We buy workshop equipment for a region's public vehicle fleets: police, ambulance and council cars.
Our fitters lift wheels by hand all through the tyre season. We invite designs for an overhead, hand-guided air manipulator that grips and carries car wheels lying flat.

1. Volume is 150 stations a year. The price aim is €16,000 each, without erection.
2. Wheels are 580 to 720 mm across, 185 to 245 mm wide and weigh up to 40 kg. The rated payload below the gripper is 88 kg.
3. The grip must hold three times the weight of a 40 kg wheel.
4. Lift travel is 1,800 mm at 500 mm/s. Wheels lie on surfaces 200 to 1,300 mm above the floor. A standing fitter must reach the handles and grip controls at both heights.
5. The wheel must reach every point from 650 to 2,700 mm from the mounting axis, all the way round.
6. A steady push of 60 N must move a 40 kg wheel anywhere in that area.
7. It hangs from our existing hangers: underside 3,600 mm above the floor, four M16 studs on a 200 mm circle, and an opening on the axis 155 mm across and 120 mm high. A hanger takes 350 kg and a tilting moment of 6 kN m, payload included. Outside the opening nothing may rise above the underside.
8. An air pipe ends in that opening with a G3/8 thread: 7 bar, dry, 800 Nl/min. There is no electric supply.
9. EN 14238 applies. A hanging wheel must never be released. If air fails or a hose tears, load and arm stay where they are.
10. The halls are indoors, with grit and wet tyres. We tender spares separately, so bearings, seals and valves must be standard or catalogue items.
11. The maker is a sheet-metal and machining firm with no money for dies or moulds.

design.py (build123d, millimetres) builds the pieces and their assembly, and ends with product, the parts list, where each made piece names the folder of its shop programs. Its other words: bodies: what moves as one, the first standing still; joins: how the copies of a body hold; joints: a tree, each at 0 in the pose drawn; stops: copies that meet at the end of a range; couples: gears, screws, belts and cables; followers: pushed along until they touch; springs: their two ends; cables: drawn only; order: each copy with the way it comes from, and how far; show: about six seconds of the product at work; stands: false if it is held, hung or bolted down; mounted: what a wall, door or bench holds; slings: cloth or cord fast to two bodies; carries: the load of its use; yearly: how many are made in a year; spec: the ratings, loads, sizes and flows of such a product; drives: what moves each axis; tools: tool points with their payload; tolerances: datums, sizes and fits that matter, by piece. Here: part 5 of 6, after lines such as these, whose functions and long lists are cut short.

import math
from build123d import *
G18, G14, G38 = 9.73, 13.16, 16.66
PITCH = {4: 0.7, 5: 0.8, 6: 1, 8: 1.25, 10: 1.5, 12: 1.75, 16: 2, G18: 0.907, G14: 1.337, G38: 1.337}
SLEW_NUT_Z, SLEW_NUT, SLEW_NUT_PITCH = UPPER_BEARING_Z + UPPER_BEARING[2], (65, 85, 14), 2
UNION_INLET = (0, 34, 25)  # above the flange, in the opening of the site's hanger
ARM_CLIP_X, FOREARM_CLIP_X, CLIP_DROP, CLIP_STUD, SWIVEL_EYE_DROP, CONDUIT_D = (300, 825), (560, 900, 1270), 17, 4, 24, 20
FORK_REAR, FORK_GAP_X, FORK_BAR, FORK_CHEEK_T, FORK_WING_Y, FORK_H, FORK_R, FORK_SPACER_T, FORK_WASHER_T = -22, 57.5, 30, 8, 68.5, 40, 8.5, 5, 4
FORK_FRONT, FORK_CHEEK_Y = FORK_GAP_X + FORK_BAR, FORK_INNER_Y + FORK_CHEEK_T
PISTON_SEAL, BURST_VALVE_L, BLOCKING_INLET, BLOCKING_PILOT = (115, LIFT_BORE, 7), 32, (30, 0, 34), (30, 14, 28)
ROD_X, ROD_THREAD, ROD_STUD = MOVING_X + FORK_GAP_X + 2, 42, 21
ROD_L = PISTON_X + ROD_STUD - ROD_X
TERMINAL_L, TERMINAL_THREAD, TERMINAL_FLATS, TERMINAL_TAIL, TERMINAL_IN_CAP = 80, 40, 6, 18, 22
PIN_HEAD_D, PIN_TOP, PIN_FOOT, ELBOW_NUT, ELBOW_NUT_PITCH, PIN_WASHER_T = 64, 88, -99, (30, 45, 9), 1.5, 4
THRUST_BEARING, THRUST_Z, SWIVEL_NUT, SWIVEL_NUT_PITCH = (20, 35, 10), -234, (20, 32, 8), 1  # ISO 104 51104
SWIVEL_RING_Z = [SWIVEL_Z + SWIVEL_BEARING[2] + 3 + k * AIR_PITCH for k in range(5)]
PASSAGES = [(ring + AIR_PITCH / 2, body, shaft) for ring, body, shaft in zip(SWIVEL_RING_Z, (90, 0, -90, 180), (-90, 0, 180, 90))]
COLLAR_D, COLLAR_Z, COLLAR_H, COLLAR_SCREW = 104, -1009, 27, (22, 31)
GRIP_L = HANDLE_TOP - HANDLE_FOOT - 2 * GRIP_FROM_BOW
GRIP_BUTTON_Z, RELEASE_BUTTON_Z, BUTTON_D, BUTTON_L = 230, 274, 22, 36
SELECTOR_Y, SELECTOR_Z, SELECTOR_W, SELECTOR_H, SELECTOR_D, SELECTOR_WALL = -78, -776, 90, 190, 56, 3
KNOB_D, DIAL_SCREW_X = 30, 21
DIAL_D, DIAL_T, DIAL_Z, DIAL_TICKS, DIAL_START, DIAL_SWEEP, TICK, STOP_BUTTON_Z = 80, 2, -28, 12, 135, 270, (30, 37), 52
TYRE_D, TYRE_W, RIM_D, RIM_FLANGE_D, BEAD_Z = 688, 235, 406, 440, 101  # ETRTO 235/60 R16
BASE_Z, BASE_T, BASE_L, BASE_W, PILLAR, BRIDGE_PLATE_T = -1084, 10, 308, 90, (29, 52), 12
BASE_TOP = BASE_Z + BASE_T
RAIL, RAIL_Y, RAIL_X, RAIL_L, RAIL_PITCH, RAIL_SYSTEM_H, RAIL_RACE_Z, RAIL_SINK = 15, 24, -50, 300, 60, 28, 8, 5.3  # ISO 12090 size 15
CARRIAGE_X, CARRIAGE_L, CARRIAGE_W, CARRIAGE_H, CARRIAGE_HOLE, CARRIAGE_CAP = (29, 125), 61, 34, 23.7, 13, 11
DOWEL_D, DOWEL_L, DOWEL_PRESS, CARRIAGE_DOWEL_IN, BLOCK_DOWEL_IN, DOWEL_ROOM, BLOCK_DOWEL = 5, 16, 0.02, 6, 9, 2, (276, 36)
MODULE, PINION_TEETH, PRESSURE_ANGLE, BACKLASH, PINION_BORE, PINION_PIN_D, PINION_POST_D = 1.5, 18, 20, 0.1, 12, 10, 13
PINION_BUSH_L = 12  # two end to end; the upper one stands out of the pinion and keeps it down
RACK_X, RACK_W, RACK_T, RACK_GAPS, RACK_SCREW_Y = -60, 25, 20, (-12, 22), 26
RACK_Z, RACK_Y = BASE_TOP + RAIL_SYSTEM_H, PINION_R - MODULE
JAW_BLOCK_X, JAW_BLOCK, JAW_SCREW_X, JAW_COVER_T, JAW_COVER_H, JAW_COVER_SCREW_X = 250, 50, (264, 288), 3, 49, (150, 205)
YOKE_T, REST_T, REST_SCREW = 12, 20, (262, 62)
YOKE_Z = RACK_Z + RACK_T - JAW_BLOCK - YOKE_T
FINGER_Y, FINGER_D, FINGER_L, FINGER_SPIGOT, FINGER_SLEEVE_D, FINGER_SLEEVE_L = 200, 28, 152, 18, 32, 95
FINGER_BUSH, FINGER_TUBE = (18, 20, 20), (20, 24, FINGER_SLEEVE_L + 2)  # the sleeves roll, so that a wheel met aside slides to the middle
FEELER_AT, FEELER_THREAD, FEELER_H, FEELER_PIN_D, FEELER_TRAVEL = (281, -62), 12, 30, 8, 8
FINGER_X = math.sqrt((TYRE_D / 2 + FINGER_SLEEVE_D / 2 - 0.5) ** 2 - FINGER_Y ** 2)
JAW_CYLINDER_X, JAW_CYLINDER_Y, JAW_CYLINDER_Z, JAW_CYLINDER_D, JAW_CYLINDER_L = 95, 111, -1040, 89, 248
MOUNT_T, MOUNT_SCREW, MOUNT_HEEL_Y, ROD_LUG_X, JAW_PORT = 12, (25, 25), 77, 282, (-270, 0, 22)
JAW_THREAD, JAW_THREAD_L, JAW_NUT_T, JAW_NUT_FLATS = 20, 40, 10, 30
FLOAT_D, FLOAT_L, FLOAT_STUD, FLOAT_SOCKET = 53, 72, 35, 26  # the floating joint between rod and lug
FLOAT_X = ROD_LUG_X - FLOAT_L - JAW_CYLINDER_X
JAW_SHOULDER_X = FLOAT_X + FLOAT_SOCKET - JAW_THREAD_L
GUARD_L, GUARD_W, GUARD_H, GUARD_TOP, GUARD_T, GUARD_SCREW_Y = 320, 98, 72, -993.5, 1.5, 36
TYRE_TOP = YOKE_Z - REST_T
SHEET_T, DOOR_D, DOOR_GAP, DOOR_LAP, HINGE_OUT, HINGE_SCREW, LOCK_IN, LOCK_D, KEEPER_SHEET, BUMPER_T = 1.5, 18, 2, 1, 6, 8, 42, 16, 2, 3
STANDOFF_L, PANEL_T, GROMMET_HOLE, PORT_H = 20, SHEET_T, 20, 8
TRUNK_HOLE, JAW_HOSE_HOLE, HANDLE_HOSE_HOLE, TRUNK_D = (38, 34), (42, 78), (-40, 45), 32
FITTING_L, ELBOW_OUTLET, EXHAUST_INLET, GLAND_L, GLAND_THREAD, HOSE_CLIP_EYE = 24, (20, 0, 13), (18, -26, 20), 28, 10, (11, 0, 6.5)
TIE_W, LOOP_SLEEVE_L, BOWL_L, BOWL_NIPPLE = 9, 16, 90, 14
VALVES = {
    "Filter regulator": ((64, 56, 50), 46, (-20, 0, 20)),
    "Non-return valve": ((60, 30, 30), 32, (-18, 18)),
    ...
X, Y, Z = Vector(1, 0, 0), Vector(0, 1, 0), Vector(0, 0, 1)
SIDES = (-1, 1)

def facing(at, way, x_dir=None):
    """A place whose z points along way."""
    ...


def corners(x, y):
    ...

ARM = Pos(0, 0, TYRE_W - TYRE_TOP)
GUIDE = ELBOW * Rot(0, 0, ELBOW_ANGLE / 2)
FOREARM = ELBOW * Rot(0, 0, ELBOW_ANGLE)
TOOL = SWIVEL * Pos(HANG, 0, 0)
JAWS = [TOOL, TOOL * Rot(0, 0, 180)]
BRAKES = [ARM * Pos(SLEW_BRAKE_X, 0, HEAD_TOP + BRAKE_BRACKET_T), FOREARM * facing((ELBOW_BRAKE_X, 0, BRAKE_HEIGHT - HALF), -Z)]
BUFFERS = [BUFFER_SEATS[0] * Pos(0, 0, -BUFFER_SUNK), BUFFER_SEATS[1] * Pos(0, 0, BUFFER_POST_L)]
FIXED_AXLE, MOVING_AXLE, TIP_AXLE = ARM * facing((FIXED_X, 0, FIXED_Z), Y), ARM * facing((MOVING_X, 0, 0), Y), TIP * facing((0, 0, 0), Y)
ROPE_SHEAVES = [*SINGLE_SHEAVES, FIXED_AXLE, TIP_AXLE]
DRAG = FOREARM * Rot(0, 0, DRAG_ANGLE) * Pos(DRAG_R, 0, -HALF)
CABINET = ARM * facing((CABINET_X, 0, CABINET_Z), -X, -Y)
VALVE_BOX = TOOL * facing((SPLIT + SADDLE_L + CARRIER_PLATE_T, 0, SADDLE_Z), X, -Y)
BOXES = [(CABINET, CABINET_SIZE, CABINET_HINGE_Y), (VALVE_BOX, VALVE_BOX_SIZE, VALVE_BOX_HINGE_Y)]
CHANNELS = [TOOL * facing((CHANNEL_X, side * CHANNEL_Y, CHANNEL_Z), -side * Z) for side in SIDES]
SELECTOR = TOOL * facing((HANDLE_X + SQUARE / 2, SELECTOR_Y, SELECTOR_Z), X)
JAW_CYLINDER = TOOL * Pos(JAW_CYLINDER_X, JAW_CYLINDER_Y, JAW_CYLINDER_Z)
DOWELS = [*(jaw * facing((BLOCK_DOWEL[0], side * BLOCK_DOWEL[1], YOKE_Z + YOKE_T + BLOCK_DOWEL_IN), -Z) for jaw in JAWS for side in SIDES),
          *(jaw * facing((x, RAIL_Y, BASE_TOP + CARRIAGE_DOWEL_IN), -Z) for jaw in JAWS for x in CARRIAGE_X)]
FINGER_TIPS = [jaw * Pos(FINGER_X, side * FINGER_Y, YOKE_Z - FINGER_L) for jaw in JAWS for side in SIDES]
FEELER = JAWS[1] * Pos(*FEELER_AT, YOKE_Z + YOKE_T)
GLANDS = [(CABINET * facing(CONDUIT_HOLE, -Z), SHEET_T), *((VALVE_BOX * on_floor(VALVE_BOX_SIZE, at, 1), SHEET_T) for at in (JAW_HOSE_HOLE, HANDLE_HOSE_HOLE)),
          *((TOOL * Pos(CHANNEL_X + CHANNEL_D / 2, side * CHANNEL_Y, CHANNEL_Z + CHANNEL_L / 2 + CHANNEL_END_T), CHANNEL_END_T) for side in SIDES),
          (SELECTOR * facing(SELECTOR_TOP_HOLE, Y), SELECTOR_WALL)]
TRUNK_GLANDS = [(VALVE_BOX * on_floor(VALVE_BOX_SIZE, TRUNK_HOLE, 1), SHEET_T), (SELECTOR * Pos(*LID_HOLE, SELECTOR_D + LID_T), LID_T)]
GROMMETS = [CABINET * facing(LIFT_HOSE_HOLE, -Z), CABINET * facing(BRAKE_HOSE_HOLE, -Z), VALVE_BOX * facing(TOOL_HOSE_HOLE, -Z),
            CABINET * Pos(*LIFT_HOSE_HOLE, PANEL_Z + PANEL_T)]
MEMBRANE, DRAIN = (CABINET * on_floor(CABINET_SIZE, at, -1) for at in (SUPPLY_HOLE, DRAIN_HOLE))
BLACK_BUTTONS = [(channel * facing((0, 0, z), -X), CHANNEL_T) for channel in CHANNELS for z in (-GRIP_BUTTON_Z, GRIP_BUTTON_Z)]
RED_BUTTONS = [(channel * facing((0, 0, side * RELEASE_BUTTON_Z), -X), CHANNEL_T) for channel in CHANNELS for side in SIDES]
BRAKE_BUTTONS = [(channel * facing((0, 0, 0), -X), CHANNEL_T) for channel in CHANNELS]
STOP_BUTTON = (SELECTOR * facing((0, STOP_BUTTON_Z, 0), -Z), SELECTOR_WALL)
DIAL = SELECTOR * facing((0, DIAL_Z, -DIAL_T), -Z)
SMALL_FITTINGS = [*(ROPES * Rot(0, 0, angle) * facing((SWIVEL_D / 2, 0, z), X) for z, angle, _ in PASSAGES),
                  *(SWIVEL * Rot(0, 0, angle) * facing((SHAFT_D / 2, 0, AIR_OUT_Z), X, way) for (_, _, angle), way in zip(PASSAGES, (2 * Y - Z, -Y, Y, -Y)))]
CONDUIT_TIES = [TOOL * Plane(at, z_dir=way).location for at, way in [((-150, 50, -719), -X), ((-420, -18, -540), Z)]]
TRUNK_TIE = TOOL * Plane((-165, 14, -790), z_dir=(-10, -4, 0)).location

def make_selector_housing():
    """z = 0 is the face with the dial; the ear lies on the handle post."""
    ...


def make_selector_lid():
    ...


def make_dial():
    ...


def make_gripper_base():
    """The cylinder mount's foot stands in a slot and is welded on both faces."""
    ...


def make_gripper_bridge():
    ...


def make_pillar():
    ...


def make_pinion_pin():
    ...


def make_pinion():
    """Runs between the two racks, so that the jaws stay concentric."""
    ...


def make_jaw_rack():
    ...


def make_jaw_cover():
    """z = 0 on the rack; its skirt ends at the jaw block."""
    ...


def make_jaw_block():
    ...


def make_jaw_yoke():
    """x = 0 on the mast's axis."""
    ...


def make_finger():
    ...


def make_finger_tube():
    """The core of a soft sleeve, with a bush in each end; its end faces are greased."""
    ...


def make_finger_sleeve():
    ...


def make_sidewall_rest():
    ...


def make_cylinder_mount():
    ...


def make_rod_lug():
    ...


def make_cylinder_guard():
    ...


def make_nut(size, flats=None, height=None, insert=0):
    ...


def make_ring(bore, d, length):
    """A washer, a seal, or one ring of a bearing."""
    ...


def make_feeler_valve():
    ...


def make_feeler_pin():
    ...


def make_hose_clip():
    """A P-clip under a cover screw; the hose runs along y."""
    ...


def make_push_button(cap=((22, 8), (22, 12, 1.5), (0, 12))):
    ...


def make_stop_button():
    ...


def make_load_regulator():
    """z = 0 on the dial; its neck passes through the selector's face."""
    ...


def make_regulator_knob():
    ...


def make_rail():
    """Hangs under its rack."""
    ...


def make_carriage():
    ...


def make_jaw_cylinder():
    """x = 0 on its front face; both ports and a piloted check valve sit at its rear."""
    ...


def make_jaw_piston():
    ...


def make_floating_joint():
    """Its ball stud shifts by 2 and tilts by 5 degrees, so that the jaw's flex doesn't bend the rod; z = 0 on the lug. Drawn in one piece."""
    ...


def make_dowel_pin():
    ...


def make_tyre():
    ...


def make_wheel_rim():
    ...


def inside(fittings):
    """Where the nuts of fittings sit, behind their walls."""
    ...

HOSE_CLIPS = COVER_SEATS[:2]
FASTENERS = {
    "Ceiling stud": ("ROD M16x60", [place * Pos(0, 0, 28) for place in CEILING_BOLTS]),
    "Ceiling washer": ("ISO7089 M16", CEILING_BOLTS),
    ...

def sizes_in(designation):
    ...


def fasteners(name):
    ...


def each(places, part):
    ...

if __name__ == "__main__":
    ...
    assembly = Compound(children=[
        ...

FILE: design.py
        *each([place for place, wall in BRAKE_BUTTONS], make_push_button()),  # Brake button valve
        STOP_BUTTON[0] * make_stop_button(),  # Stop button valve-1
        *each(inside([*BLACK_BUTTONS, *RED_BUTTONS, *BRAKE_BUTTONS, STOP_BUTTON]), make_nut(BUTTON_D, 26, 4)),  # Button nut
        *each(HOSE_CLIPS, make_hose_clip()),  # Hose clip
        *each(CONDUIT_TIES, make_ring(CONDUIT_D, CONDUIT_D + 3, TIE_W)),  # Conduit tie
        TRUNK_TIE * make_ring(TRUNK_D - 2, TRUNK_D + 1, TIE_W),  # Trunk tie-1
        SELECTOR * make_selector_housing(),  # Selector housing-1
        SELECTOR * Pos(0, 0, SELECTOR_D) * make_selector_lid(),  # Selector lid-1
        DIAL * make_dial(),  # Dial-1
        DIAL * make_load_regulator(),  # Load regulator-1
        DIAL * make_regulator_knob(),  # Regulator knob-1

        TOOL * Pos(0, 0, BASE_Z) * make_gripper_base(),  # Gripper base-1
        TOOL * Pos(0, 0, COLLAR_Z - BRIDGE_PLATE_T) * make_gripper_bridge(),  # Gripper bridge-1
        *each([TOOL * Pos(x, y, BASE_TOP) for x, y in corners(*PILLAR)], make_pillar()),  # Pillar
        TOOL * Pos(0, 0, BASE_TOP) * make_pinion_pin(),  # Pinion pin-1
        *each([TOOL * Pos(0, 0, RACK_Z + k * PINION_BUSH_L) for k in range(2)], make_ring(PINION_PIN_D, PINION_BORE, PINION_BUSH_L)),  # Pinion bush
        TOOL * Pos(0, 0, RACK_Z) * Rot(0, 0, 90) * make_pinion(),  # Pinion-1
        *each([jaw * Pos(x, RAIL_Y, BASE_TOP) for jaw in JAWS for x in CARRIAGE_X], make_carriage()),  # Carriage
        *each([jaw * Pos(0, RAIL_Y, RACK_Z) for jaw in JAWS], make_rail()),  # Rail
        *each([jaw * Pos(0, 0, RACK_Z) for jaw in JAWS], make_jaw_rack()),  # Jaw rack
        *each([jaw * Pos(0, 0, RACK_Z + RACK_T) for jaw in JAWS], make_jaw_cover()),  # Jaw cover
        *each([jaw * Pos(JAW_BLOCK_X, 0, RACK_Z + RACK_T) for jaw in JAWS], make_jaw_block()),  # Jaw block
        *each([jaw * Pos(0, 0, YOKE_Z) for jaw in JAWS], make_jaw_yoke()),  # Jaw yoke
        *each([jaw * Pos(FINGER_X, side * FINGER_Y, YOKE_Z) for jaw in JAWS for side in SIDES], make_finger()),  # Finger
        *each(FINGER_TIPS, make_finger_tube()),  # Finger tube
        *each([tip * Pos(0, 0, z) for tip in FINGER_TIPS for z in (0, FINGER_TUBE[2] - FINGER_BUSH[2])], make_ring(*FINGER_BUSH)),  # Finger bush
        *each([tip * Pos(0, 0, 1) for tip in FINGER_TIPS], make_finger_sleeve()),  # Finger sleeve
        FEELER * make_feeler_valve(),  # Feeler valve-1
        FEELER * make_feeler_pin(),  # Feeler pin-1
        *each([jaw * Pos(REST_SCREW[0], 0, TYRE_TOP) for jaw in JAWS], make_sidewall_rest()),  # Sidewall rest
        JAW_CYLINDER * facing((0, 0, 0), X) * make_cylinder_mount(),  # Cylinder mount-1
        JAW_CYLINDER * facing((ROD_LUG_X - JAW_CYLINDER_X, 0, 0), X) * make_rod_lug(),  # Rod lug-1
        JAW_CYLINDER * make_jaw_cylinder(),  # Gripper cylinder-1
        JAW_CYLINDER * facing((0, 0, 0), X) * make_jaw_piston(),  # Gripper piston-1
        JAW_CYLINDER * facing((ROD_LUG_X + MOUNT_T - JAW_CYLINDER_X, 0, 0), X) * make_nut(JAW_THREAD, JAW_NUT_FLATS, 14, 6),  # Jaw rod nut-1
        JAW_CYLINDER * facing((FLOAT_X - JAW_NUT_T, 0, 0), X) * make_nut(JAW_THREAD, JAW_NUT_FLATS, JAW_NUT_T),  # Jaw back nut-1
        JAW_CYLINDER * facing((FLOAT_X + FLOAT_L, 0, 0), X) * make_floating_joint(),  # Floating joint-1
        *each(DOWELS, make_dowel_pin()),  # Dowel pin
        TOOL * Pos(0, JAW_CYLINDER_Y, GUARD_TOP) * make_cylinder_guard(),  # Cylinder guard-1
        TOOL * Pos(0, 0, TYRE_TOP - TYRE_W / 2) * make_tyre(),  # Tyre-1
        TOOL * Pos(0, 0, TYRE_TOP - TYRE_W / 2) * make_wheel_rim(),  # Wheel rim-1

        *fasteners("Ceiling stud"),  # Ceiling stud
        *fasteners("Ceiling washer"),  # Ceiling washer
        *fasteners("Ceiling nut"),  # Ceiling nut
        *fasteners("Track screw"),  # Track screw
        *fasteners("Spacer screw"),  # Spacer screw
        *fasteners("Tie bolt"),  # Tie bolt
        *fasteners("Tie washer"),  # Tie washer
        *fasteners("Tie nut"),  # Tie nut
        *fasteners("Brake screw"),  # Brake screw
        *fasteners("Brake tie screw"),  # Brake tie screw
        *fasteners("Brake foot screw"),  # Brake foot screw
        *fasteners("Pad screw"),  # Pad screw
        *fasteners("Bracket screw"),  # Bracket screw
        *fasteners("Buffer washer"),  # Buffer washer
        *fasteners("Buffer screw"),  # Buffer screw
        *fasteners("Rope cover screw"),  # Rope cover screw
        *fasteners("Cylinder tie rod"),  # Cylinder tie rod
        *fasteners("Cylinder nut"),  # Cylinder nut
        *fasteners("Guide rod screw"),  # Guide rod screw
        *fasteners("Rod lock nut"),  # Rod lock nut
        *fasteners("Set screw"),  # Set screw
        *fasteners("Fork set screw"),  # Fork set screw
        *fasteners("Axle screw"),  # Axle screw
        *fasteners("Anchor nut"),  # Anchor nut
        *fasteners("Anchor lock nut"),  # Anchor lock nut
        *fasteners("Anchor screw"),  # Anchor screw
        *fasteners("Drag screw"),  # Drag screw
        *fasteners("Drag nut"),  # Drag nut
        *fasteners("Terminal nut"),  # Terminal nut
        *fasteners("Rope nut"),  # Rope nut
        *fasteners("Fold valve screw"),  # Fold valve screw
        *fasteners("Tongue washer"),  # Tongue washer
        *fasteners("Tongue screw"),  # Tongue screw
        *fasteners("Carrier screw"),  # Carrier screw
        *fasteners("Keeper screw, thread lock"),  # Keeper screw, thread lock
        *fasteners("Tip washer"),  # Tip washer

        *fasteners("Tip screw, thread lock"),  # Tip screw, thread lock
        *fasteners("Hood screw"),  # Hood screw
        *fasteners("Fairlead screw"),  # Fairlead screw
        *fasteners("Cabinet screw, thread lock"),  # Cabinet screw, thread lock
        *fasteners("Panel screw, thread lock"),  # Panel screw, thread lock
        *fasteners("Panel valve screw"),  # Panel valve screw
        *fasteners("Wall valve screw, thread lock"),  # Wall valve screw, thread lock
        *fasteners("Tool valve screw"),  # Tool valve screw
        *fasteners("Box leaf screw, thread lock"),  # Box leaf screw, thread lock
        *fasteners("Door leaf screw, thread lock"),  # Door leaf screw, thread lock
        *fasteners("Swivel screw"),  # Swivel screw
        *fasteners("Shaft plug"),  # Shaft plug
        *fasteners("Trim screw"),  # Trim screw
        *fasteners("Trim nut"),  # Trim nut
        *fasteners("Cradle bolt"),  # Cradle bolt
        *fasteners("Cradle nut"),  # Cradle nut
        *fasteners("Foot bolt"),  # Foot bolt
        *fasteners("Foot nut"),  # Foot nut
        *fasteners("Clevis bolt"),  # Clevis bolt
        *fasteners("Clevis nut"),  # Clevis nut
        *fasteners("Collar screw"),  # Collar screw
        *fasteners("Guide post screw"),  # Guide post screw
        *fasteners("Bridge screw"),  # Bridge screw
        *fasteners("Set-down screw"),  # Set-down screw
        *fasteners("Finger washer"),  # Finger washer
        *fasteners("Finger screw, thread lock"),  # Finger screw, thread lock
        *fasteners("Saddle screw"),  # Saddle screw
        *fasteners("Valve box screw, thread lock"),  # Valve box screw, thread lock
        *fasteners("Outrigger bolt"),  # Outrigger bolt
        *fasteners("Outrigger nut"),  # Outrigger nut
        *fasteners("Weight rod"),  # Weight rod
        *fasteners("Weight nut"),  # Weight nut
        *fasteners("Slide clamp bolt"),  # Slide clamp bolt
        *fasteners("Post clamp bolt"),  # Post clamp bolt
        *fasteners("Selector bolt"),  # Selector bolt
        *fasteners("Clamp nut"),  # Clamp nut
        *fasteners("Bow screw"),  # Bow screw
        *fasteners("Stay screw"),  # Stay screw
        *fasteners("Stay nut"),  # Stay nut
        *fasteners("Channel screw, thread lock"),  # Channel screw, thread lock
        *fasteners("Dial screw"),  # Dial screw
        *fasteners("Lid screw"),  # Lid screw
        *fasteners("Pillar screw"),  # Pillar screw
        *fasteners("Rail screw"),  # Rail screw
        *fasteners("Carriage screw"),  # Carriage screw
        *fasteners("Jaw cover screw"),  # Jaw cover screw
        *fasteners("Rack washer"),  # Rack washer
        *fasteners("Rack screw"),  # Rack screw
        *fasteners("Yoke screw"),  # Yoke screw
        *fasteners("Rest screw, thread lock"),  # Rest screw, thread lock
        *fasteners("Mount screw"),  # Mount screw
        *fasteners("Guard screw"),  # Guard screw
    ])


# ---------------------------------------------------------------- Pieces
def point(frame, at=(0, 0, 0)):
    return [round(v, 3) for v in (frame * Pos(Vector(at))).position]


def heading(frame, way=Z):
    return [round(v, 6) for v in ((frame * Pos(Vector(way))).position - frame.position).normalized()]


def copies(name, first, last=None):
    """The names of a piece's first copies, or of those from first to last."""
    return [f"{name}-{k}" for k in (range(first, last + 1) if last else range(1, first + 1))]


def made(material, finish, *names):
    return {name: {"folder": name.lower().replace(" ", "_"), "material": material, "finish": finish} for name in names}


def bought(name, material, finish, grams, *threads):
    return {"bought": name, "material": material, "finish": finish, "grams": grams, **({"threads": list(threads)} if threads else {})}


def thread(male, d, length, at=(0, 0, 0), way=Z, pitch=None):
    return {"male": male, "d": d, "pitch": pitch or PITCH[d], "from": list(Vector(at)), "to": list(Vector(at) + way * length)}


S235, S355, DC01, C45, ALUMINIUM, ACETAL = "mild steel S235", "structural steel S355", "steel DC01", "steel C45", "aluminium 6061-T6", "acetal (POM)"
FREE_CUTTING, BEARING_STEEL, ALUMINIUM_SHEET, BRASS, NBR = "free-cutting steel 11SMnPb30", "bearing steel 100Cr6", "aluminium 5052-H32", "brass C360", "rubber NBR"
YELLOW, ORANGE, ZINC, BLACK, BLUE = "#e8d40e paint", "#dd431e paint", "zinc steel", "black plastic", "#2f6fc0 plastic"
RAIL_GUIDE, GRIPPER_CYLINDER = "profile rail guide size 15, 300 mm, two carriages with dowel hole", "round-body air cylinder, bore 80, stroke 140, 7 bar, with piloted check valve"
LOAD_REGULATOR = "panel precision regulator with back-flow check and lockable 270 degree knob, 1.7-4.7 bar"
ROTARY_UNION, LOCK = "rotary union G3/8, 10 bar", "quarter-turn lock M16"
SWIVEL_EYE, HANDS = "swivelling conduit eye 22 mm on an M6 stud", ("Right", "Left")
STEM_VALVE, PLUNGER_VALVE = "3/2 micro stem air valve, normally closed, spring return, twin outlet", "3/2 plunger air valve M12x1, normally open, spring return, 8 mm travel"
ROLLER_VALVE = "3/2 micro roller-plunger air valve, normally open, spring return"
VALVE_NAMES = {"Filter regulator": ("filter regulator G1/2, 40 micron, with gauge", 650), "Non-return valve": ("soft-seated non-return valve G3/8", 140),
               "Manifold": ("five-way air manifold", 120), "Balance regulator": ("precision regulator 0-6 bar with gauge", 350),
               "Shuttle valve": ("soft-seated shuttle valve G1/8", 60), "Relay valve": ("piloted relay regulator G1/2, 8 bar, with throttling silencer and twin outlet", 550),
               "Flow fuse": ("air fuse G3/8, shuts at 600 Nl/min, resets itself", 70), "Two-pressure valve": ("two-pressure valve G1/8", 60),
               "Run valve": ("air-piloted 3/2 valve G1/8, normally closed, with twin outlet fitting", 130),
               "Brake valve": ("air-piloted 3/2 poppet valve G1/8, normally open, with twin outlet fitting", 130),
               "Lowering valve": ("air-piloted 3/2 valve G1/4, normally open, with a 1.5 mm exhaust nozzle", 220),
               "Memory valve": ("bistable 3/2 air valve G1/8 with detent and dominant reset pilot, with twin outlet fitting", 130),
               "Interlock valve": ("air-piloted 5/2 valve G1/8, spring return, with twin outlet fitting", 130),
               "Restart valve": ("3/2 pressure sequence valve G1/8, normally closed, set to 5 bar, with triple outlet fitting", 150),
               "Delay valve": ("pneumatic on-delay valve, set to 0.8 s", 90),
               "Jaw valve": ("air-piloted 5/3 valve G1/8, closed centre, with a 1.2 mm inlet nozzle, throttling silencers and twin outlet fitting", 160),
               "Threshold valve": ("pressure threshold valve", 70), "Two-hand valve": ("pneumatic two-hand control valve", 120)}
PIECES = {
    **made(S355, YELLOW, "Ceiling flange", "Slew hub", "Spindle", "Head plate", "Lower plate", "Beam", "Upper tongue", "Lower tongue", "Elbow hub", "Forearm tube",
           "Brake disc", "Guide stem", "Guide carrier", "Clamp strip", "Forearm gusset"),
    **made(S235, YELLOW, "Elbow brake bracket", "Nose", "Lifting eye", "Rear bridge", "Front bridge", "Buffer post", "Guide keeper", "Tube cap",
           "Tip cheek", "Tip front", "Coil top plate", "Buffer cup", "Drag block"),
    **made(DC01, YELLOW, "Cabinet", "Cabinet door", "Lock keeper", "Tip hood"),
    **made(S235, ORANGE, "Cradle lug", "Mast head", "Mast flange", "Clevis tongue", "Clevis lug", "Clevis flange", "Box saddle", "Saddle cap", "Box carrier",
           "Weight flange", "Weight boss", "Handle bow", "Bow sleeve", "Upper stay", "Lower stay", "Channel top", "Channel foot", "Finger",
           "Cylinder mount", "Rod lug"),
    **made(S355, ORANGE, "Cradle base", "Mast", "Gripper base", "Jaw yoke"),
    **made(DC01, ORANGE, "Valve box", "Button channel"),
    **made(ALUMINIUM_SHEET, ORANGE, "Valve box door", "Channel cover", "Jaw cover", "Mast spacer"),
    **made(ALUMINIUM_SHEET, "#8f2018 paint", "Cylinder guard"),
    **made(S235, ZINC, "Slew brake bracket", "Left cabinet bracket", "Right cabinet bracket", "Cylinder plate", "Pin washer", "Coil plate", "Outrigger flange", "Outrigger",
           "Extension", "Clamp plate", "Handle post", "Post plug", "Grip tube", "Anchor bar", "Drag seat", "Finger tube"),
    **made("galvanised steel DX51D", ZINC, "Valve panel", "Anchor shim", "Elbow shim", "Clevis shim"),
    **made(FREE_CUTTING, ZINC, "Sheave spacer", "Fork spacer", "Fork washer", "Elbow shield", "Elbow spacer", "Guide spacer", "Pillar", "Swivel body", "Swivel cap",
           "Brake piston", "Axle sleeve"),
    **made(C45, ZINC, "Swivel shaft"),
    **made(C45, "blackened steel", "Fixed axle", "Moving axle", "Tip axle", "Guide axle", "Elbow pin", "Hanger pin"),
    **made("alloy steel 42CrMo4", "blackened steel", "Pinion", "Pinion pin", "Jaw rack"),  # cut from quenched and tempered bar
    **made(S235, "blackened steel", "Gripper bridge"),
    **made(C45, "chrome", "Piston rod"),
    **made("alloy steel 42CrMo4", "chrome", "Guide post"),
    **made("hardened shaft steel", "steel", "Guide rod"),
    **made("stainless steel 304", "stainless steel", "Brake track"),
    **made("spring steel", "steel", "Brake spring", "Hanger spring"),
    **made(ALUMINIUM, "aluminium", "Spacer block", "Brake base", "Brake barrel", "Brake guide", "Cylinder head", "Cylinder end", "Lift piston", "Sheave fork", "Anchor block",
           "Brake pad", "Collar", "Outrigger clamp", "Jaw block", "Counterweight"),
    **made("aluminium 6063-T6", "aluminium", "Rope cover", "Cylinder barrel"),
    **made(ALUMINIUM_SHEET, "aluminium", "Dial"),
    **made(ALUMINIUM_SHEET, "black paint", "Selector lid"),
    **made(ACETAL, BLACK, "Single sheave", "Twin sheave", "Exit sheave", "Guide sheave"),
    **made(ACETAL, "#3a9d5c plastic", "Sidewall rest", "Fairlead"),
    **made("PA12", BLACK, "Selector housing"),
    **made(NBR, "black rubber", "Piston cushion", "Grip sleeve"),
    **made("TPU", "black rubber", "Finger sleeve"),
    **{name: {"bought": designation, "finish": ZINC} for name, (designation, places) in FASTENERS.items()},
    "Buffer washer": bought("large washer ISO 7093 M6", S235, ZINC, 3),
    **{name: bought("large washer ISO 7093 M8", S235, ZINC, 6) for name in ("Tip washer", "Finger washer")},
    "Preload shim": bought("shim rings DIN 988 40x50", DC01, "steel", 6),
    "Drag pad": bought("moulded friction puck 24 x 10", "bakelite", BLACK, 8),
    "Drag spring": bought("stack of ten disc springs 22.5x11.2x0.6, 14 long when free", "spring steel", "blackened steel", 14),
    "Hanger bush": bought("wrapped PTFE-lined bush ISO 3547 12x14x15", "phosphor bronze", "bronze", 5),
    "Post bush": bought("wrapped PTFE-lined bush ISO 3547 16x18x10", "phosphor bronze", "bronze", 4.5),
    **{f"{name} bush": bought(f"wrapped PTFE-lined bush ISO 3547 {size}", "phosphor bronze", "bronze", grams)
       for name, size, grams in (("Rod", "25x28x20", 21), ("Guide", "16x18x25", 11), ("Stem", "20x23x20", 17), ("Pinion", "10x12x12", 3.5), ("Finger", "18x20x20", 10))},
    **{f"Swivel bearing {ring} ring": bought("ball bearing 6704", BEARING_STEEL, "steel", 3) for ring in ("inner", "outer")},
    **{f"{name} {ring}": bought(f"taper roller bearing {size}", BEARING_STEEL, "steel", grams)
       for name, size, grams in (("Lower slew bearing", "32014 X", 420), ("Upper slew bearing", "32013 X", 315), ("Elbow bearing", "32008 X", 135)) for ring in ("cup", "cone")},
    **{f"Thrust bearing {ring} ring": bought("thrust ball bearing 51104", BEARING_STEEL, "steel", 19) for ring in ("housing", "shaft")},
    **{f"{name} bearing {ring} ring": {"bought": f"BEARING {size}"} for name, size in (("Sheave", 6004), ("Guide", 6201)) for ring in ("inner", "outer")},
    **{f"{name} O-ring": {"bought": f"ORING {size}"} for name, size in (("Brake", "57x3"), ("Head", "119x3"), ("End", "119x3"), ("Barrel", "67x1.5"), ("Swivel", "16x2"))},
    "Brake lining": bought("moulded friction lining 56 x 16 x 3", "bakelite", BLACK, 13),
    "Lower slew seal": bought("radial lip seal 80x110x10", NBR, "black rubber", 60),
    "Upper slew seal": bought("radial lip seal 60x100x10", NBR, "black rubber", 65),
    "Rod seal": bought("low-friction pneumatic rod lip seal 25x33x6", NBR, "black rubber", 2),
    "Piston seal": bought("low-friction pneumatic piston lip seal 125x115x7", NBR, "black rubber", 12),
    "Guide band": {**bought("PTFE piston guide strip 10 x 1.5", "PTFE", "brown plastic", 12), "flexible": True},
    "Slew lock nut": bought("self-locking bearing nut M65x2", C45, "steel", 240, thread(False, SLEW_NUT[0], SLEW_NUT[2], pitch=SLEW_NUT_PITCH)),
    "Elbow lock nut": bought("self-locking bearing nut M30x1.5", C45, ZINC, 55, thread(False, ELBOW_NUT[0], ELBOW_NUT[2], pitch=ELBOW_NUT_PITCH)),
    "Swivel lock nut": bought("self-locking bearing nut M20x1", C45, ZINC, 26, thread(False, SWIVEL_NUT[0], SWIVEL_NUT[2], pitch=SWIVEL_NUT_PITCH)),
    "Spindle plug": bought("sealing plug G3/8", BRASS, "brass", 15, thread(True, G38, -10)),
    "Union stem": bought(ROTARY_UNION, C45, ZINC, 40, thread(True, G38, -10)),
    "Union body": bought(ROTARY_UNION, BRASS, "chrome", 200, thread(False, G38, -12, UNION_INLET, Y)),
    "Straight fitting": bought("push-in fitting G1/4", BRASS, "chrome", 25, thread(True, G14, -9)),
    "Burst valve": bought("air fuse G1/4, shuts at 600 Nl/min, resets itself", BRASS, "brass", 55, thread(True, G14, -9), thread(False, G14, -11, (0, 0, BURST_VALVE_L))),
    "Vent fuse": bought("excess-flow valve G3/8 with a 2.5 mm bleed, shuts at 110 l/min outward, resets itself", BRASS, "brass", 95, thread(True, G38, -10)),
    "Fold valve": bought(ROLLER_VALVE, "PA6", BLACK, 14),
    "Fold roller": bought(ROLLER_VALVE, "stainless steel 304", "stainless steel", 6),
    "Blocking valve": bought("piloted banjo blocking valve G1/4", BRASS, "chrome", 140, thread(True, G14, -9)),
    "Set-down valve": bought(STEM_VALVE, "PA6", BLACK, 10),
    "Set-down stem": bought(STEM_VALVE, BRASS, "brass", 2),
    "Feeler valve": bought(PLUNGER_VALVE, BRASS, "chrome", 50, thread(True, FEELER_THREAD, 1 - YOKE_T, pitch=1)),
    "Feeler pin": bought(PLUNGER_VALVE, "stainless steel 304", "stainless steel", 18),
    "Angle fitting": bought("push-in elbow fitting G1/8", BRASS, "chrome", 15, thread(True, G18, -7)),
    "Quick exhaust valve": bought("quick exhaust valve G1/8 with silencer", BRASS, "chrome", 90, thread(True, G18, -7)),
    "Buffer": bought("polyurethane buffer 38 x 20", "TPU", "#b3282d rubber", 21),
    "Conduit eye": bought("conduit eye 22 mm on an M4 stud", S235, ZINC, 10, thread(True, CLIP_STUD, CLIP_STUD)),
    "Coil eye": bought("hose eye 16 mm on an M4 stud", S235, ZINC, 20, thread(True, CLIP_STUD, CLIP_STUD)),
    "Swivel eye stud": bought(SWIVEL_EYE, S235, ZINC, 5, thread(True, 6, 6)),
    "Swivel eye": bought(SWIVEL_EYE, S235, ZINC, 14),
    "Rope terminal": bought("swaged M8 threaded terminal for 4 mm steel rope", "stainless steel 316", "stainless steel", 24, thread(True, 8, TERMINAL_THREAD)),
    **{f"{hand} {leaf} leaf": bought(f"lift-off hinge 30 mm, {hand.lower()}-hand", "zinc", "black paint", 15, thread(False, 4, seat, (-seat, 0, side * HINGE_SCREW), X))
       for hand in HANDS for leaf, side, seat in (("box", -1, HINGE_OUT), ("door", 1, HINGE_OUT - DOOR_LAP))},
    "Door lanyard": bought("braided polyester cord 3 mm", "polyester cord", "black cord", 2),
    "Door bumper": {"bought": "FOOT 10x3"},
    "Lock housing": bought(LOCK, "zinc", "chrome", 17, thread(True, LOCK_D, 8, pitch=1)),
    "Lock cam": bought(LOCK, "zinc", "chrome", 24),
    "Lock ring": bought("panel nut M16x1", BRASS, "chrome", 6, thread(False, LOCK_D, 4, pitch=1)),
    "Panel standoff": bought("hexagon spacer M6 x 20", FREE_CUTTING, ZINC, 18, thread(False, 6, STANDOFF_L)),
    **{kind: bought(name, ALUMINIUM, "aluminium", grams, *(thread(False, 5, 10, (side * VALVES[kind][1] / 2, 0, 0)) for side in SIDES))
       for kind, (name, grams) in VALVE_NAMES.items()},
    "Reservoir": bought("air reservoir 1 litre, 11 bar", S235, "#27559c paint", 1100, thread(False, G14, 12)),
    "Drain cock": bought("drain cock G1/4", BRASS, "brass", 45, thread(True, G14, -11)),
    "Hose sleeve": bought("rubber hose sleeve 14 x 16", NBR, "black rubber", 3),
    "Grommet": bought("grommet 20 x 14", NBR, "black rubber", 2),
    "Membrane grommet": bought("membrane grommet 70", NBR, "black rubber", 26),
    "Drain elbow": bought("push-in elbow fitting G1/8", BRASS, "brass", 15, thread(True, G18, -7)),
    "Drain nut": bought("bulkhead nut G1/8", BRASS, "brass", 3, thread(False, G18, 4)),
    "Conduit gland": bought("conduit fitting M20x1.5", "PA6", BLACK, 16, thread(True, CONDUIT_D, -GLAND_THREAD, pitch=1.5)),
    "Conduit gland nut": bought("gland lock nut M20x1.5", "PA6", BLACK, 2, thread(False, CONDUIT_D, 4, pitch=1.5)),
    "Trunk gland": bought("conduit fitting M32x1.5", "PA6", BLACK, 28, thread(True, TRUNK_D, -GLAND_THREAD, pitch=1.5)),
    "Trunk gland nut": bought("gland lock nut M32x1.5", "PA6", BLACK, 4, thread(False, TRUNK_D, 5, pitch=1.5)),
    "Black button valve": bought("3/2 push-button air valve 22 mm, black", "PA6", BLACK, 40, thread(True, BUTTON_D, -14, pitch=1)),
    "Red button valve": bought("3/2 push-button air valve 22 mm, red", "PA6", "#e0482c plastic", 40, thread(True, BUTTON_D, -14, pitch=1)),
    "Brake button valve": bought("3/2 push-on push-off air valve 22 mm, normally open, black", "PA6", BLACK, 40, thread(True, BUTTON_D, -14, pitch=1)),
    "Stop button valve": bought("3/2 latching mushroom air valve 22 mm, normally open, red", "PA6", "#e0482c plastic", 50, thread(True, BUTTON_D, -14, pitch=1)),
    "Button nut": bought("panel nut M22x1", BRASS, "chrome", 6, thread(False, BUTTON_D, 4, pitch=1)),
    "Conduit tie": bought("cable tie 9 mm, short", "PA6", "light grey plastic", 1),
    "Trunk tie": bought("cable tie 9 mm, long", "PA6", "light grey plastic", 1.5),
    "Hose clip": bought("P-clip 10 mm", S235, ZINC, 3),
    "Load regulator": bought(LOAD_REGULATOR, ALUMINIUM, BLACK, 220, *(thread(False, 4, -9, (side * DIAL_SCREW_X, 0, -DIAL_T - SELECTOR_WALL)) for side in SIDES)),
    "Regulator knob": bought(LOAD_REGULATOR, "PA6", "#e0482c plastic", 25),
    "Weld nut": bought("weld nut DIN 929 M4", S235, ORANGE, 1, thread(False, 4, 3.5)),
    "Rail": bought(RAIL_GUIDE, BEARING_STEEL, "steel", 435),
    "Carriage": bought(RAIL_GUIDE, BEARING_STEEL, "blackened steel", 200, *(thread(False, 4, 5.5, (x, y, 0)) for x, y in corners(CARRIAGE_HOLE, CARRIAGE_HOLE))),
    "Gripper cylinder": bought(GRIPPER_CYLINDER, ALUMINIUM, "aluminium", 2000, *(thread(False, 10, -16, (0, y, z), X) for y, z in corners(*MOUNT_SCREW))),
    "Gripper piston": bought(GRIPPER_CYLINDER, C45, "chrome", 1400, thread(True, JAW_THREAD, JAW_THREAD_L, (0, 0, JAW_SHOULDER_X), pitch=1.5)),
    "Jaw back nut": bought("thin nut ISO 8675 M20x1.5", C45, ZINC, 36, thread(False, JAW_THREAD, JAW_NUT_T, pitch=1.5)),
    "Jaw rod nut": bought("self-locking nut DIN 985 M20x1.5", C45, ZINC, 62, thread(False, JAW_THREAD, 20, pitch=1.5)),
    "Floating joint": bought("floating joint for air cylinders M20x1.5, 2 mm offset, 5 degrees", C45, "blackened steel", 600,
                             thread(True, JAW_THREAD, FLOAT_STUD, pitch=1.5), thread(False, JAW_THREAD, FLOAT_SOCKET + 3, (0, 0, -FLOAT_L), pitch=1.5)),
    "Dowel pin": bought(f"hardened dowel pin ISO 8734 {DOWEL_D} m6 x {DOWEL_L}", BEARING_STEEL, "steel", 2.5),
    "Tyre": {**bought("car tyre 235/60 R16", "rubber NR", "black rubber", 11500), "prop": True},
    "Wheel rim": {**bought("alloy wheel 8J x 16", "aluminium A356", "aluminium", 8500), "prop": True},
}
for name, threads in {
    "Piston rod": [thread(True, 16, ROD_THREAD - 4), thread(True, 16, 4 - ROD_STUD, (0, 0, ROD_L))], "Lift piston": [thread(False, 16, ROD_STUD + 2)],
    "Sheave fork": [thread(False, 16, FORK_FRONT - FORK_GAP_X, (FORK_GAP_X, 0, 0), X)], "Pinion pin": [thread(True, 8, -BASE_T, (0, 0, -2))],
    "Gripper base": [thread(False, 8, BASE_T)],
}.items():
    PIECES[name]["threads"] = threads


# ---------------------------------------------------------------- Order of assembly
def put(frame, way, travel, *names):
    return {"put": list(names), "from": heading(frame, way), "travel": travel}


def group(name, first, *steps):
    return {"group": name, "steps": [{"put": [first]}, *steps]}


def fit(name, first=1, last=None, travel=None):
    """Steps that bring fasteners in along their own axes."""
    designation, places = FASTENERS[name]
    ways = {}
    for k in range(first, (last or len(places)) + 1):
        ways.setdefault(tuple(heading(places[k - 1])), []).append(f"{name}-{k}")
    return [{"put": names, "from": list(way), "travel": travel or sizes_in(designation)[-1] + 14} for way, names in ways.items()]


def then(step, way, travel):
    """The step with a second move further out."""
    return {"put": step["put"], "path": [[step["travel"] * v for v in step["from"]], [travel * v for v in way]]}


def fit_from_side(name, frame, travel):
    """Fasteners on a circle about the frame's z, which are brought in radially."""
    return [then(*fit(name, k, k, travel), heading(frame, [*point(frame.inverse() * place)[:2], 0]), 200) for k, place in enumerate(FASTENERS[name][1], 1)]


def fit_gland(k, name="Conduit gland", glands=GLANDS, opening=None):
    nut = put(glands[k - 1][0], -Z, 12, f"{name} nut-{k}")
    return [put(glands[k - 1][0], Z, 20, f"{name}-{k}"), then(nut, opening, 80) if opening else nut]


def sheave_group(sheave_copy, k, place, bearing="Sheave bearing"):
    return group(f"{bearing} {k}", sheave_copy, put(place, Z, 25, f"{bearing} outer ring-{k}", f"{bearing} inner ring-{k}"))


def brake_steps(k):
    brake = BRAKES[k - 1]
    return [group(f"brake piston {k}", f"Brake piston-{k}", put(brake, -Z, 20, f"Brake O-ring-{k}")),
            group(f"brake pad {k}", f"Brake pad-{k}", put(brake, Z, 20, f"Brake lining-{k}")),
            group(f"brake {k}", f"Brake base-{k}", *(put(brake, Z, 70, name) for name in (
                f"Barrel O-ring-{k}", f"Brake barrel-{k}", f"@brake piston {k}", f"Brake spring-{k}", f"Brake guide-{k}")),
                *fit("Brake tie screw", 2 * k - 1, 2 * k), put(brake, Z, 20, f"@brake pad {k}"), *fit("Pad screw", k, k), put(brake, Y, 20, f"Quick exhaust valve-{k}"))]


def door_steps(k, door):
    box, hand, pair = BOXES[k - 1][0], HANDS[k - 1], (2 * k - 1, 2 * k)
    return [group(f"door {k}", door, put(box, -Z, 40, f"Lock housing-{k}", f"Lock cam-{k}"), put(box, Z, 30, f"Lock ring-{k}"),
                  put(box, X, 20, *copies(f"{hand} door leaf", 2)), *fit("Door leaf screw, thread lock", *pair)),
            put(box, Z, 20, f"Door bumper-{k}"), put(box, X, 20, *copies(f"{hand} box leaf", 2)), *fit("Box leaf screw, thread lock", *pair),
            then(put(ARM, Z, 35, f"@door {k}"), heading(box), 80)]


def channel_steps(k):
    channel = CHANNELS[k - 1]
    pair = (2 * k - 1, 2 * k)
    return [group(f"channel {k}", f"Button channel-{k}", put(channel, X, 60, *copies("Weld nut", 4 * k - 3, 4 * k)),
                  put(TOOL, Z, 20, f"Channel top-{k}"), put(TOOL, -Z, 20, f"Channel foot-{k}"),
                  put(channel, -X, 50, *copies("Black button valve", *pair), *copies("Red button valve", *pair), f"Brake button valve-{k}"),
                  put(channel, X, 80, *copies("Button nut", *pair), *copies("Button nut", pair[0] + 4, pair[1] + 4), f"Button nut-{8 + k}")),
            put(TOOL, X, 60, f"@channel {k}"), *fit("Stay screw", *pair), *fit("Stay nut", *pair, 90), *fit_gland(3 + k, opening=heading(TOOL, X)),
            put(channel, -Y, 120, f"Channel cover-{k}"), *[put(channel, -Y, 60, *copies("Hose clip", 2))] * (k == 1), *fit("Channel screw, thread lock", 4 * k - 3, 4 * k, 60)]


def jaw_steps(k):
    jaw, pair = JAWS[k - 1], (2 * k - 1, 2 * k)
    return [group(f"rack {k}", f"Jaw rack-{k}", put(jaw, -Z, 30, f"Rail-{k}"), *fit("Rail screw", 5 * k - 4, 5 * k), put(jaw, -X, 230, *copies("Carriage", *pair))),
            *(group(f"roller {i}", f"Finger tube-{i}", put(jaw, -Z, 110, f"Finger sleeve-{i}"), put(jaw, -Z, 30, f"Finger bush-{2 * i - 1}"),
                    put(jaw, Z, 30, f"Finger bush-{2 * i}")) for i in pair),
            group(f"jaw {k}", f"Jaw yoke-{k}", put(jaw, -Z, 30, *copies("Finger", *pair)), *[put(jaw, Z, 20, "Rod lug-1")] * (k == 1),
                  *(put(jaw, -Z, 110, f"@roller {i}") for i in pair), *fit("Finger washer", *pair), *fit("Finger screw, thread lock", *pair),
                  *[put(jaw, Z, 50, "Feeler valve-1", "Feeler pin-1")] * (k == 2), put(jaw, Z, 20, f"Jaw block-{k}"), put(jaw, Z, 50, f"@rack {k}"),
                  put(jaw, Z, 60, f"Jaw cover-{k}"), *fit("Jaw cover screw", *pair), *fit("Rack washer", *pair), *fit("Rack screw", *pair),
                  *fit("Yoke screw", *pair), put(jaw, -Z, 30, *copies("Dowel pin", *pair)),
                  put(jaw, -Z, 30, f"Sidewall rest-{k}"), *fit("Rest screw, thread lock", *pair)),
            put(jaw, Z, 200, f"@jaw {k}")]


HUB_STEPS = [
    {"put": ["Ceiling flange-1"]}, put(ARM, -Z, 30, "Slew hub-1"), put(ARM, -Z, 80, "Brake disc-1"), put(ARM, -Z, 80, "Brake track-1"), *fit("Track screw"),
    put(ARM, -Z, 50, "Lower slew bearing cup-1", "Lower slew bearing cone-1"), put(ARM, -Z, 30, "Lower slew seal-1"),
    put(ARM, Z, 70, "Upper slew bearing cup-1", "Upper slew bearing cone-1")]
SPINDLE_STEPS = [
    group("spindle", "Head plate-1", put(ARM, -Z, 270, "Spindle-1"), put(ARM, -Z, 20, "Spindle plug-1"), put(ARM, -X, 20, "Straight fitting-1"),
          put(ARM, -Z, 20, *copies("Spacer block", 2)), *fit("Spacer screw")),
    put(ARM, -Z, 200, "@spindle"), put(ARM, Z, 50, "Slew lock nut-1"), put(ARM, Z, 30, "Upper slew seal-1"), put(ARM, Z, 30, "Union stem-1", "Union body-1")]
LIFT_STEPS = [
    *(sheave_group(name, k + 1, ROPE_SHEAVES[k]) for k, name in enumerate([*copies("Single sheave", 6), "Exit sheave-1"])),
    group("piston", "Lift piston-1", put(ARM, -X, 20, "Piston seal-1"), {"put": ["Guide band-1"], "in_place": "wound"}, put(ARM, -X, 20, "Piston cushion-1"),
          put(ARM, X, 20, "Piston cushion-2"), put(ARM, -X, 40, "Piston rod-1")),
    group("guide rods", "Cylinder plate-1", put(ARM, -X, 20, *copies("Guide rod", 2)), *fit("Guide rod screw")),
    group("fork", "Sheave fork-1", put(ARM, X, 40, *copies("Guide bush", 2)),
          group("fork sheaves", "Fork washer-1", *(put(ARM, Y, 25, name) for name in (
              "@Sheave bearing 5", "Fork spacer-3", "@Sheave bearing 3", "Fork spacer-1", "Fork spacer-2", "@Sheave bearing 4", "Fork spacer-4", "@Sheave bearing 6",
              "Fork washer-2"))),
          put(ARM, Z, 120, "@fork sheaves"), put(ARM, Y, 110, "Moving axle-1"), *fit("Fork set screw")),
    group("anchor", "Fixed axle-1", *(put(ARM, Y, 150, name) for name in (
        "Anchor block-1", "Axle sleeve-1", "@Sheave bearing 1", "Sheave spacer-1", "@Sheave bearing 7", "Sheave spacer-2", "@Sheave bearing 2", "Axle sleeve-2",
        "Anchor block-2")),
        *(group(f"dead end {k}", f"Rope terminal-{k}", put(ARM, -X, 40, f"Anchor lock nut-{k}")) for k in (1, 2)),
        group("anchor bar", "Anchor bar-1", put(ARM, X, 40, "@dead end 1"), put(ARM, X, 40, "@dead end 2"), *fit("Anchor nut")),
        put(ARM, -X, 70, "@anchor bar"), *fit("Anchor screw")),
    group("cylinder end", "Cylinder end-1", put(ARM, -X, 20, "End O-ring-1"), put(ARM, X, 20, "Vent fuse-1")),
    group("lift drive", "Cylinder head-1", put(ARM, -X, 40, "Rod bush-1"), put(ARM, -X, 30, "Rod seal-1"), put(ARM, X, 20, "Head O-ring-1"), put(ARM, X, 110, "@piston"),
          put(ARM, X, 530, "Cylinder barrel-1"), put(ARM, X, 20, "@cylinder end"), put(ARM, X, 50, "Cylinder plate-2"), put(ARM, -X, 70, "@guide rods"),
          *fit("Cylinder tie rod"), *fit("Cylinder nut"), put(ARM, -X, 30, "Burst valve-1"), put(ARM, -X, 30, "Blocking valve-1"), put(ARM, -X, 50, "Rod lock nut-1"),
          put(ARM, -X, 700, "@fork"), put(ARM, -X, 80, "@anchor"), *fit("Set screw"))]
ARM_STEPS = [
    group("nose", "Nose-1", put(BUFFERS[0], -Z, 15, "Buffer cup-1")),
    group("first link", "Beam-1", put(ARM, X, 20, "@nose"), put(ARM, Z, 20, "Upper tongue-1"), put(ARM, -Z, 20, "Lower tongue-1"), put(ARM, -Y, 20, "Lifting eye-1"),
          put(ARM, Z, 20, "Rear bridge-1", "Front bridge-1"), put(BUFFERS[1], Z, 60, "Buffer post-1"),
          put(ARM, -Z, 20, "Clamp strip-1", "Clamp strip-3"), put(ARM, Z, 20, "Clamp strip-2", "Clamp strip-4"),
          put(ARM, -X, 1420, "@lift drive"), put(ARM, -X, 130, *copies("Anchor shim", 2)), *fit("Axle screw"),
          put(ARM, Y, 20, "Left cabinet bracket-1"), put(ARM, -Y, 20, "Right cabinet bracket-1"), *fit("Bracket screw"),
          *(put(place, Z, 20, f"Buffer-{k + 1}") for k, place in enumerate(BUFFERS)), *fit("Buffer washer"), *fit("Buffer screw"),
          put(ARM, -Z, 20, *copies("Conduit eye", 2)), put(ARM, Z, 30, "Rope cover-1"), *fit("Rope cover screw")),
    put(ARM, -Z, 100, "@first link"), put(ARM, -Z, 20, "Lower plate-1"), *fit("Tie bolt"), *fit("Tie washer", travel=35), *fit("Tie nut", travel=35), *brake_steps(1),
    group("slew brake", "Slew brake bracket-1", put(ARM, Z, 20, "@brake 1"), *fit("Brake screw", 1, 2)), put(ARM, X, 130, "@slew brake"), *fit("Brake foot screw", travel=48)]
FOREARM_STEPS = [
    sheave_group("Twin sheave-1", 8, TIP_AXLE), *brake_steps(2),
    group("second link", "Elbow hub-1", put(FOREARM, X, 30, "Forearm tube-1"), put(FOREARM, -Z, 60, "Forearm gusset-1"), put(DRAG, X, 30, "Drag block-1"),
          put(FOREARM, -X, 30, "Elbow brake bracket-1"), put(FOREARM, X, 20, "Tube cap-1"),
          put(FOREARM, Z, 80, *copies("Tip cheek", 2)), put(FOREARM, X, 50, "Tip front-1"), put(FOREARM, -Z, 20, "Coil top plate-1"),
          *(put(DRAG, -Z, 40, name) for name in ("Drag seat-1", "Drag spring-1", "Drag pad-1")), *fit("Drag nut"), *fit("Drag screw"),
          put(FOREARM, Z, 130, "Elbow spacer-1"), put(FOREARM, Z, 30, "Preload shim-1"),
          *(put(FOREARM, side * Z, 30, f"Elbow bearing cup-{k + 1}", f"Elbow bearing cone-{k + 1}") for k, side in enumerate(SIDES)),
          *(put(FOREARM, side * Z, 20, f"Elbow shield-{k + 1}") for k, side in enumerate(SIDES)), put(FOREARM, -X, 100, "@brake 2"), *fit("Brake screw", 3, 4),
          group("tip sheave", "Sheave spacer-3", put(FOREARM, Y, 25, "@Sheave bearing 8"), put(FOREARM, Y, 25, "Sheave spacer-4")),
          then(put(FOREARM, -X, 18, "@tip sheave"), Z, 130), put(FOREARM, -Y, 50, "Tip axle-1"),
          *fit("Tip washer"), *fit("Tip screw, thread lock"), put(FOREARM, Z, 30, "Tip hood-1"), *fit("Hood screw"), put(FOREARM, -Z, 20, "Fairlead-1"), *fit("Fairlead screw"),
          put(FOREARM, -Z, 20, *copies("Conduit eye", 3, 5))),
    put(ARM, X, 200, "@second link")]  # a spreading mandrel keeps cones and shields in the hub, and is drawn out through the tongue
ELBOW_STEPS = [
    put(ARM, X, 170, *copies("Elbow shim", 2)),
    group("elbow pin", "Elbow pin-1", put(ARM, Z, 50, "Stem bush-2"), put(ARM, Z, 50, "Stem bush-1")), put(ARM, Z, 200, "@elbow pin"), put(ARM, -Z, 30, "Pin washer-1"),
    put(ARM, -Z, 30, "Elbow lock nut-1"), put(ARM, -Z, 20, "Swivel eye stud-1", "Swivel eye-1"), *fit("Tongue washer"), *fit("Tongue screw")]
GUIDE_STEPS = [
    *(sheave_group(f"Guide sheave-{k}", k, GUIDE, "Guide bearing") for k in (1, 2)),
    group("rope guide", "Guide carrier-1", put(ARM, -Z, 20, "Guide stem-1"), put(ARM, Z, 20, *copies("Guide axle", 2)), *fit("Carrier screw"),
          put(ARM, Z, 30, "@Guide bearing 1"), put(ARM, Z, 30, "@Guide bearing 2"), put(ARM, Z, 20, *copies("Guide spacer", 2)), put(ARM, Z, 20, "Guide keeper-1"),
          *fit("Keeper screw, thread lock")),
    put(ARM, Z, 90, "@rope guide")]
FOLD_STEPS = [put(ARM, -Y, 80, "Fold valve-1", "Fold roller-1"), *fit("Fold valve screw")]
CABINET_STEPS = [
    group("cabinet", "Cabinet-1", put(CABINET, Z, 40, "Lock keeper-1"), *(put(GROMMETS[k], Z, 15, f"Grommet-{k + 1}") for k in range(2)), *fit_gland(1),
          put(MEMBRANE, Z, 15, "Membrane grommet-1"), put(DRAIN, Z, 20, "Drain elbow-1"), put(DRAIN, -Z, 20, "Drain nut-1")),
    group("valve panel", "Valve panel-1",
          put(CABINET, Z, 20, "Manifold-1", "Balance regulator-1", "Shuttle valve-1", "Relay valve-1", "Flow fuse-1", "Run valve-1", "Brake valve-1", "Non-return valve-1",
              "Lowering valve-1", "Shuttle valve-2"),
          *fit("Panel valve screw"), put(CABINET, Z, 15, "Grommet-4")),
    put(CABINET, Z, 50, "@cabinet"), put(CABINET, Z, 180, *copies("Panel standoff", 4)), *fit("Cabinet screw, thread lock"), put(CABINET, Z, 180, "@valve panel"),
    *fit("Panel screw, thread lock"),
    put(CABINET, Z, 160, "Filter regulator-1", "Non-return valve-2", "Reservoir-1"), *fit("Wall valve screw, thread lock"), put(CABINET, -Y, 20, "Drain cock-1"),
    *door_steps(1, "Cabinet door-1"), {"put": ["Door lanyard-1"], "in_place": "tied"},
    *(put(ARM, Y, 150, f"Hose sleeve-{k}") for k in (1, 2, 3))]
FITTING_STEPS = [put(place, Z, 20, f"Angle fitting-{k}") for k, place in enumerate(SMALL_FITTINGS, 1)]
SWIVEL_STEPS = [
    group("swivel shaft", "Swivel shaft-1", *(put(TOOL, Z, 70, name) for name in copies("Swivel O-ring", len(SWIVEL_RING_Z))), *fit("Shaft plug")),
    group("swivel", "Swivel body-1", *FITTING_STEPS[:len(PASSAGES)],
          *(put(TOOL, side * Z, 20, f"Swivel bearing outer ring-{k}", f"Swivel bearing inner ring-{k}") for k, side in enumerate(SIDES, 1)), put(TOOL, -Z, 80, "@swivel shaft"),
          put(TOOL, Z, 30, "Thrust bearing housing ring-1", "Thrust bearing shaft ring-1"),
          *(put(TOOL, Z, 30, name) for name in ("Swivel lock nut-1", "Coil plate-1")), put(TOOL, -Z, 20, "Coil eye-1"),
          # The ropes are reeved by now; only nuts are turned, while a spanner holds each terminal by its flats.
          *(group(f"rope end {k}", f"Rope terminal-{k + 2}", put(TOOL, -Z, 40, f"Terminal nut-{k}")) for k in (1, 2)),
          group("swivel cap", "Swivel cap-1", put(TOOL, Z, 30, "@rope end 1"), put(TOOL, Z, 30, "@rope end 2"), *fit("Rope nut", travel=45)),
          put(TOOL, Z, 30, "@swivel cap"), *fit("Swivel screw"), *FITTING_STEPS[len(PASSAGES):])]
GRIPPER_STEPS = [
    group("clevis", "Clevis flange-1", put(TOOL, Z, 20, *copies("Clevis lug", 2)), put(TOOL, -Z, 20, "Guide post-1"), *fit("Guide post screw", travel=70)),
    group("collar", "Collar-1", put(TOOL, Z, 20, *copies("Hanger bush", 4), "Post bush-1"), put(TOOL, -Z, 20, *copies("Hanger spring", 4)),
          put(TOOL, -Z, 40, *copies("Hanger pin", 4)), put(TOOL, Z, 115, "@clevis"), *fit("Collar screw")),
    group("bridge", "Gripper bridge-1", put(TOOL, Z, 20, "Set-down valve-1", "Set-down stem-1"), *fit("Set-down screw"), put(TOOL, Z, 115, "@collar"), *fit("Bridge screw")),
    group("gripper", "Gripper base-1", put(TOOL, Z, 20, "Cylinder mount-1"), put(TOOL, Z, 20, "Post bush-2"), put(TOOL, Z, 20, "Pinion pin-1"),
          put(TOOL, Z, 20, *copies("Dowel pin", 5, 8)),
          group("pinion", "Pinion-1", put(TOOL, Z, 25, "Pinion bush-1"), put(TOOL, Z, 25, "Pinion bush-2")), *jaw_steps(1), *fit("Carriage screw", 1, 8),
          {"group": "jaw cylinder", "steps": [{"put": ["Gripper cylinder-1", "Gripper piston-1"]}, put(TOOL, X, 50, "Jaw back nut-1")]},
          put(TOOL, -X, 50, "Floating joint-1"), put(TOOL, -X, 260, "@jaw cylinder"), *fit("Mount screw"), put(TOOL, X, 40, "Jaw rod nut-1"),
          *jaw_steps(2), *fit("Carriage screw", 9, 16), put(TOOL, Z, 50, "@pinion"),
          put(TOOL, Z, 60, *copies("Pillar", 4)), put(TOOL, Z, 100, "@bridge"), *fit("Pillar screw"), put(TOOL, Z, 80, "Cylinder guard-1"), *fit("Guard screw"))]
TOOL_STEPS = [
    *GRIPPER_STEPS,
    group("cradle", "Cradle base-1", put(TOOL, Z, 20, *copies("Cradle lug", 2))),
    group("clevis head", "Mast flange-2", put(TOOL, -Z, 20, "Clevis tongue-1")),
    group("saddle", "Box saddle-1", put(TOOL, X, 20, "Box carrier-1")),
    group("valve box", "Valve box-1", put(VALVE_BOX, Z, 40, "Lock keeper-2"), put(GROMMETS[2], Z, 15, "Grommet-3"), *fit_gland(2), *fit_gland(3),
          *fit_gland(1, "Trunk gland", TRUNK_GLANDS),
          then(put(VALVE_BOX, X, 12, *copies("Two-hand valve", 2)), heading(VALVE_BOX), 130),
          then(put(VALVE_BOX, X, 30, "Shuttle valve-4"), heading(VALVE_BOX), 130),
          put(VALVE_BOX, Z, 120, "Manifold-2", "Two-pressure valve-1", "Jaw valve-1", "Threshold valve-1", "Shuttle valve-3", "Interlock valve-1", "Memory valve-1"),
          put(VALVE_BOX, Z, 60, "Shuttle valve-5", "Restart valve-1", "Delay valve-1"), *fit("Tool valve screw"),
          put(TOOL, -X, 20, "@saddle"), *fit("Valve box screw, thread lock"), *door_steps(2, "Valve box door-1")),
    group("outrigger", "Outrigger flange-1", put(TOOL, -X, 20, "Outrigger-1")),
    group("weight arm", "Weight flange-1", put(TOOL, X, 20, "Weight boss-1")),
    group("extension", "Extension-1", put(TOOL, -X, 20, "Clamp plate-5")),
    group("upper bow", "Handle bow-1", put(TOOL, X, 20, *copies("Upper stay", 2)), put(TOOL, Z, 30, "Bow sleeve-1")),
    group("lower bow", "Handle bow-2", put(TOOL, X, 20, *copies("Lower stay", 2)), put(TOOL, -Z, 30, "Bow sleeve-2")),
    *(group(f"grip {k}", f"Grip tube-{k}", put(TOOL, Z, GRIP_L + 10, f"Grip sleeve-{k}")) for k in (1, 2)),
    group("selector", "Selector housing-1", *fit_gland(6, opening=heading(SELECTOR)), put(SELECTOR, Z, 110, "Load regulator-1", "Regulator knob-1"),
          put(SELECTOR, -Z, 60, "Dial-1"), *fit("Dial screw"),
          put(SELECTOR, -Z, 50, "Stop button valve-1"), put(SELECTOR, Z, 70, "Button nut-11"),
          group("selector lid", "Selector lid-1", *fit_gland(2, "Trunk gland", TRUNK_GLANDS)), put(SELECTOR, Z, 20, "@selector lid"), *fit("Lid screw")),
    group("handles", "Handle post-1", put(TOOL, Z, 40, "Post plug-1"), put(TOOL, -Z, 40, "Post plug-2"), put(TOOL, -Z, 100, "@lower bow"), *fit("Bow screw", 2, 2),
          put(TOOL, Z, 60, "@grip 1"), put(TOOL, Z, 60, "@grip 2"), put(TOOL, Z, 100, "@upper bow"), *fit("Bow screw", 1, 1), *channel_steps(1), *channel_steps(2),
          put(TOOL, X, 20, "@extension"), put(TOOL, -X, 20, "Clamp plate-2"), *fit("Post clamp bolt"), *fit("Clamp nut", 5, 8),
          put(TOOL, X, 320, "@selector"), put(TOOL, -X, 20, "Clamp plate-3"), put(TOOL, X, 60, "Clamp plate-6"), *fit("Selector bolt"), *fit("Clamp nut", 9, 12)),
    group("tool", "Mast-1", put(TOOL, Z, 20, "Mast head-1"), put(TOOL, -Z, 20, "Mast flange-1"), put(TOOL, Z, 20, "@cradle"), *fit("Cradle bolt"), *fit("Cradle nut"),
          put(TOOL, -Z, 20, "Mast spacer-1"), put(TOOL, -Z, 20, "@clevis head"), *fit_from_side("Foot bolt", TOOL, 60), *fit("Foot nut"), put(TOOL, -Z, 60, "@gripper"),
          put(TOOL, -X, 70, *copies("Clevis shim", 2)), *fit("Clevis bolt"), *fit("Clevis nut"),
          put(TOOL, X, 30, "Outrigger clamp-1"), put(TOOL, -X, 30, "Outrigger clamp-2"), put(TOOL, -X, 20, "@outrigger"), put(TOOL, X, 20, "@weight arm"),
          *fit("Outrigger bolt"), *fit("Outrigger nut"), *fit("Weight rod"), *fit("Weight nut", 1, 1, 180), *fit("Weight nut", 2, 2, 110),
          put(TOOL, X, 100, "Counterweight-1"), put(TOOL, X, 100, "Counterweight-2"), *fit("Weight nut", 3, 3, 60),
          put(TOOL, X, 30, "@valve box"), put(TOOL, -X, 30, "Saddle cap-1"), *fit("Saddle screw"),
          put(TOOL, -X, 130, "@handles"), put(TOOL, Z, 20, "Clamp plate-1"), put(TOOL, -Z, 20, "Clamp plate-4"), *fit("Slide clamp bolt"), *fit("Clamp nut", 1, 4),
          put(TOOL, Z, 50, "@swivel"), put(TOOL, -Y, 40, *copies("Trim nut", 2)), *fit("Trim screw")),
    put(TOOL, -Z, 100, "@tool"), put(TOOL, Y, 400, "Conduit tie-1", "Trunk tie-1"), put(TOOL, X, 200, "Conduit tie-2"),
    group("wheel", "Wheel rim-1", put(TOOL, Z, 240, "Tyre-1")), put(TOOL, -Z, 160, "@wheel")]

CEILING_STEPS = [put(ARM, Z, 60, *copies("Ceiling stud", 4)), *fit_from_side("Ceiling washer", ARM, 35), *fit_from_side("Ceiling nut", ARM, 35)]


# ---------------------------------------------------------------- Bodies and joints
def copies_in(steps):
    return [name for step in steps for name in (copies_in(step["steps"]) if "steps" in step else step["put"]) if not name.startswith("@")]


def joint(name, kind, on, moves, frame, way=Z, at=(0, 0, 0), **more):
    return {"name": name, "type": kind, "on": on, "moves": moves, "at": point(frame, at), "axis": heading(frame, way), **more}
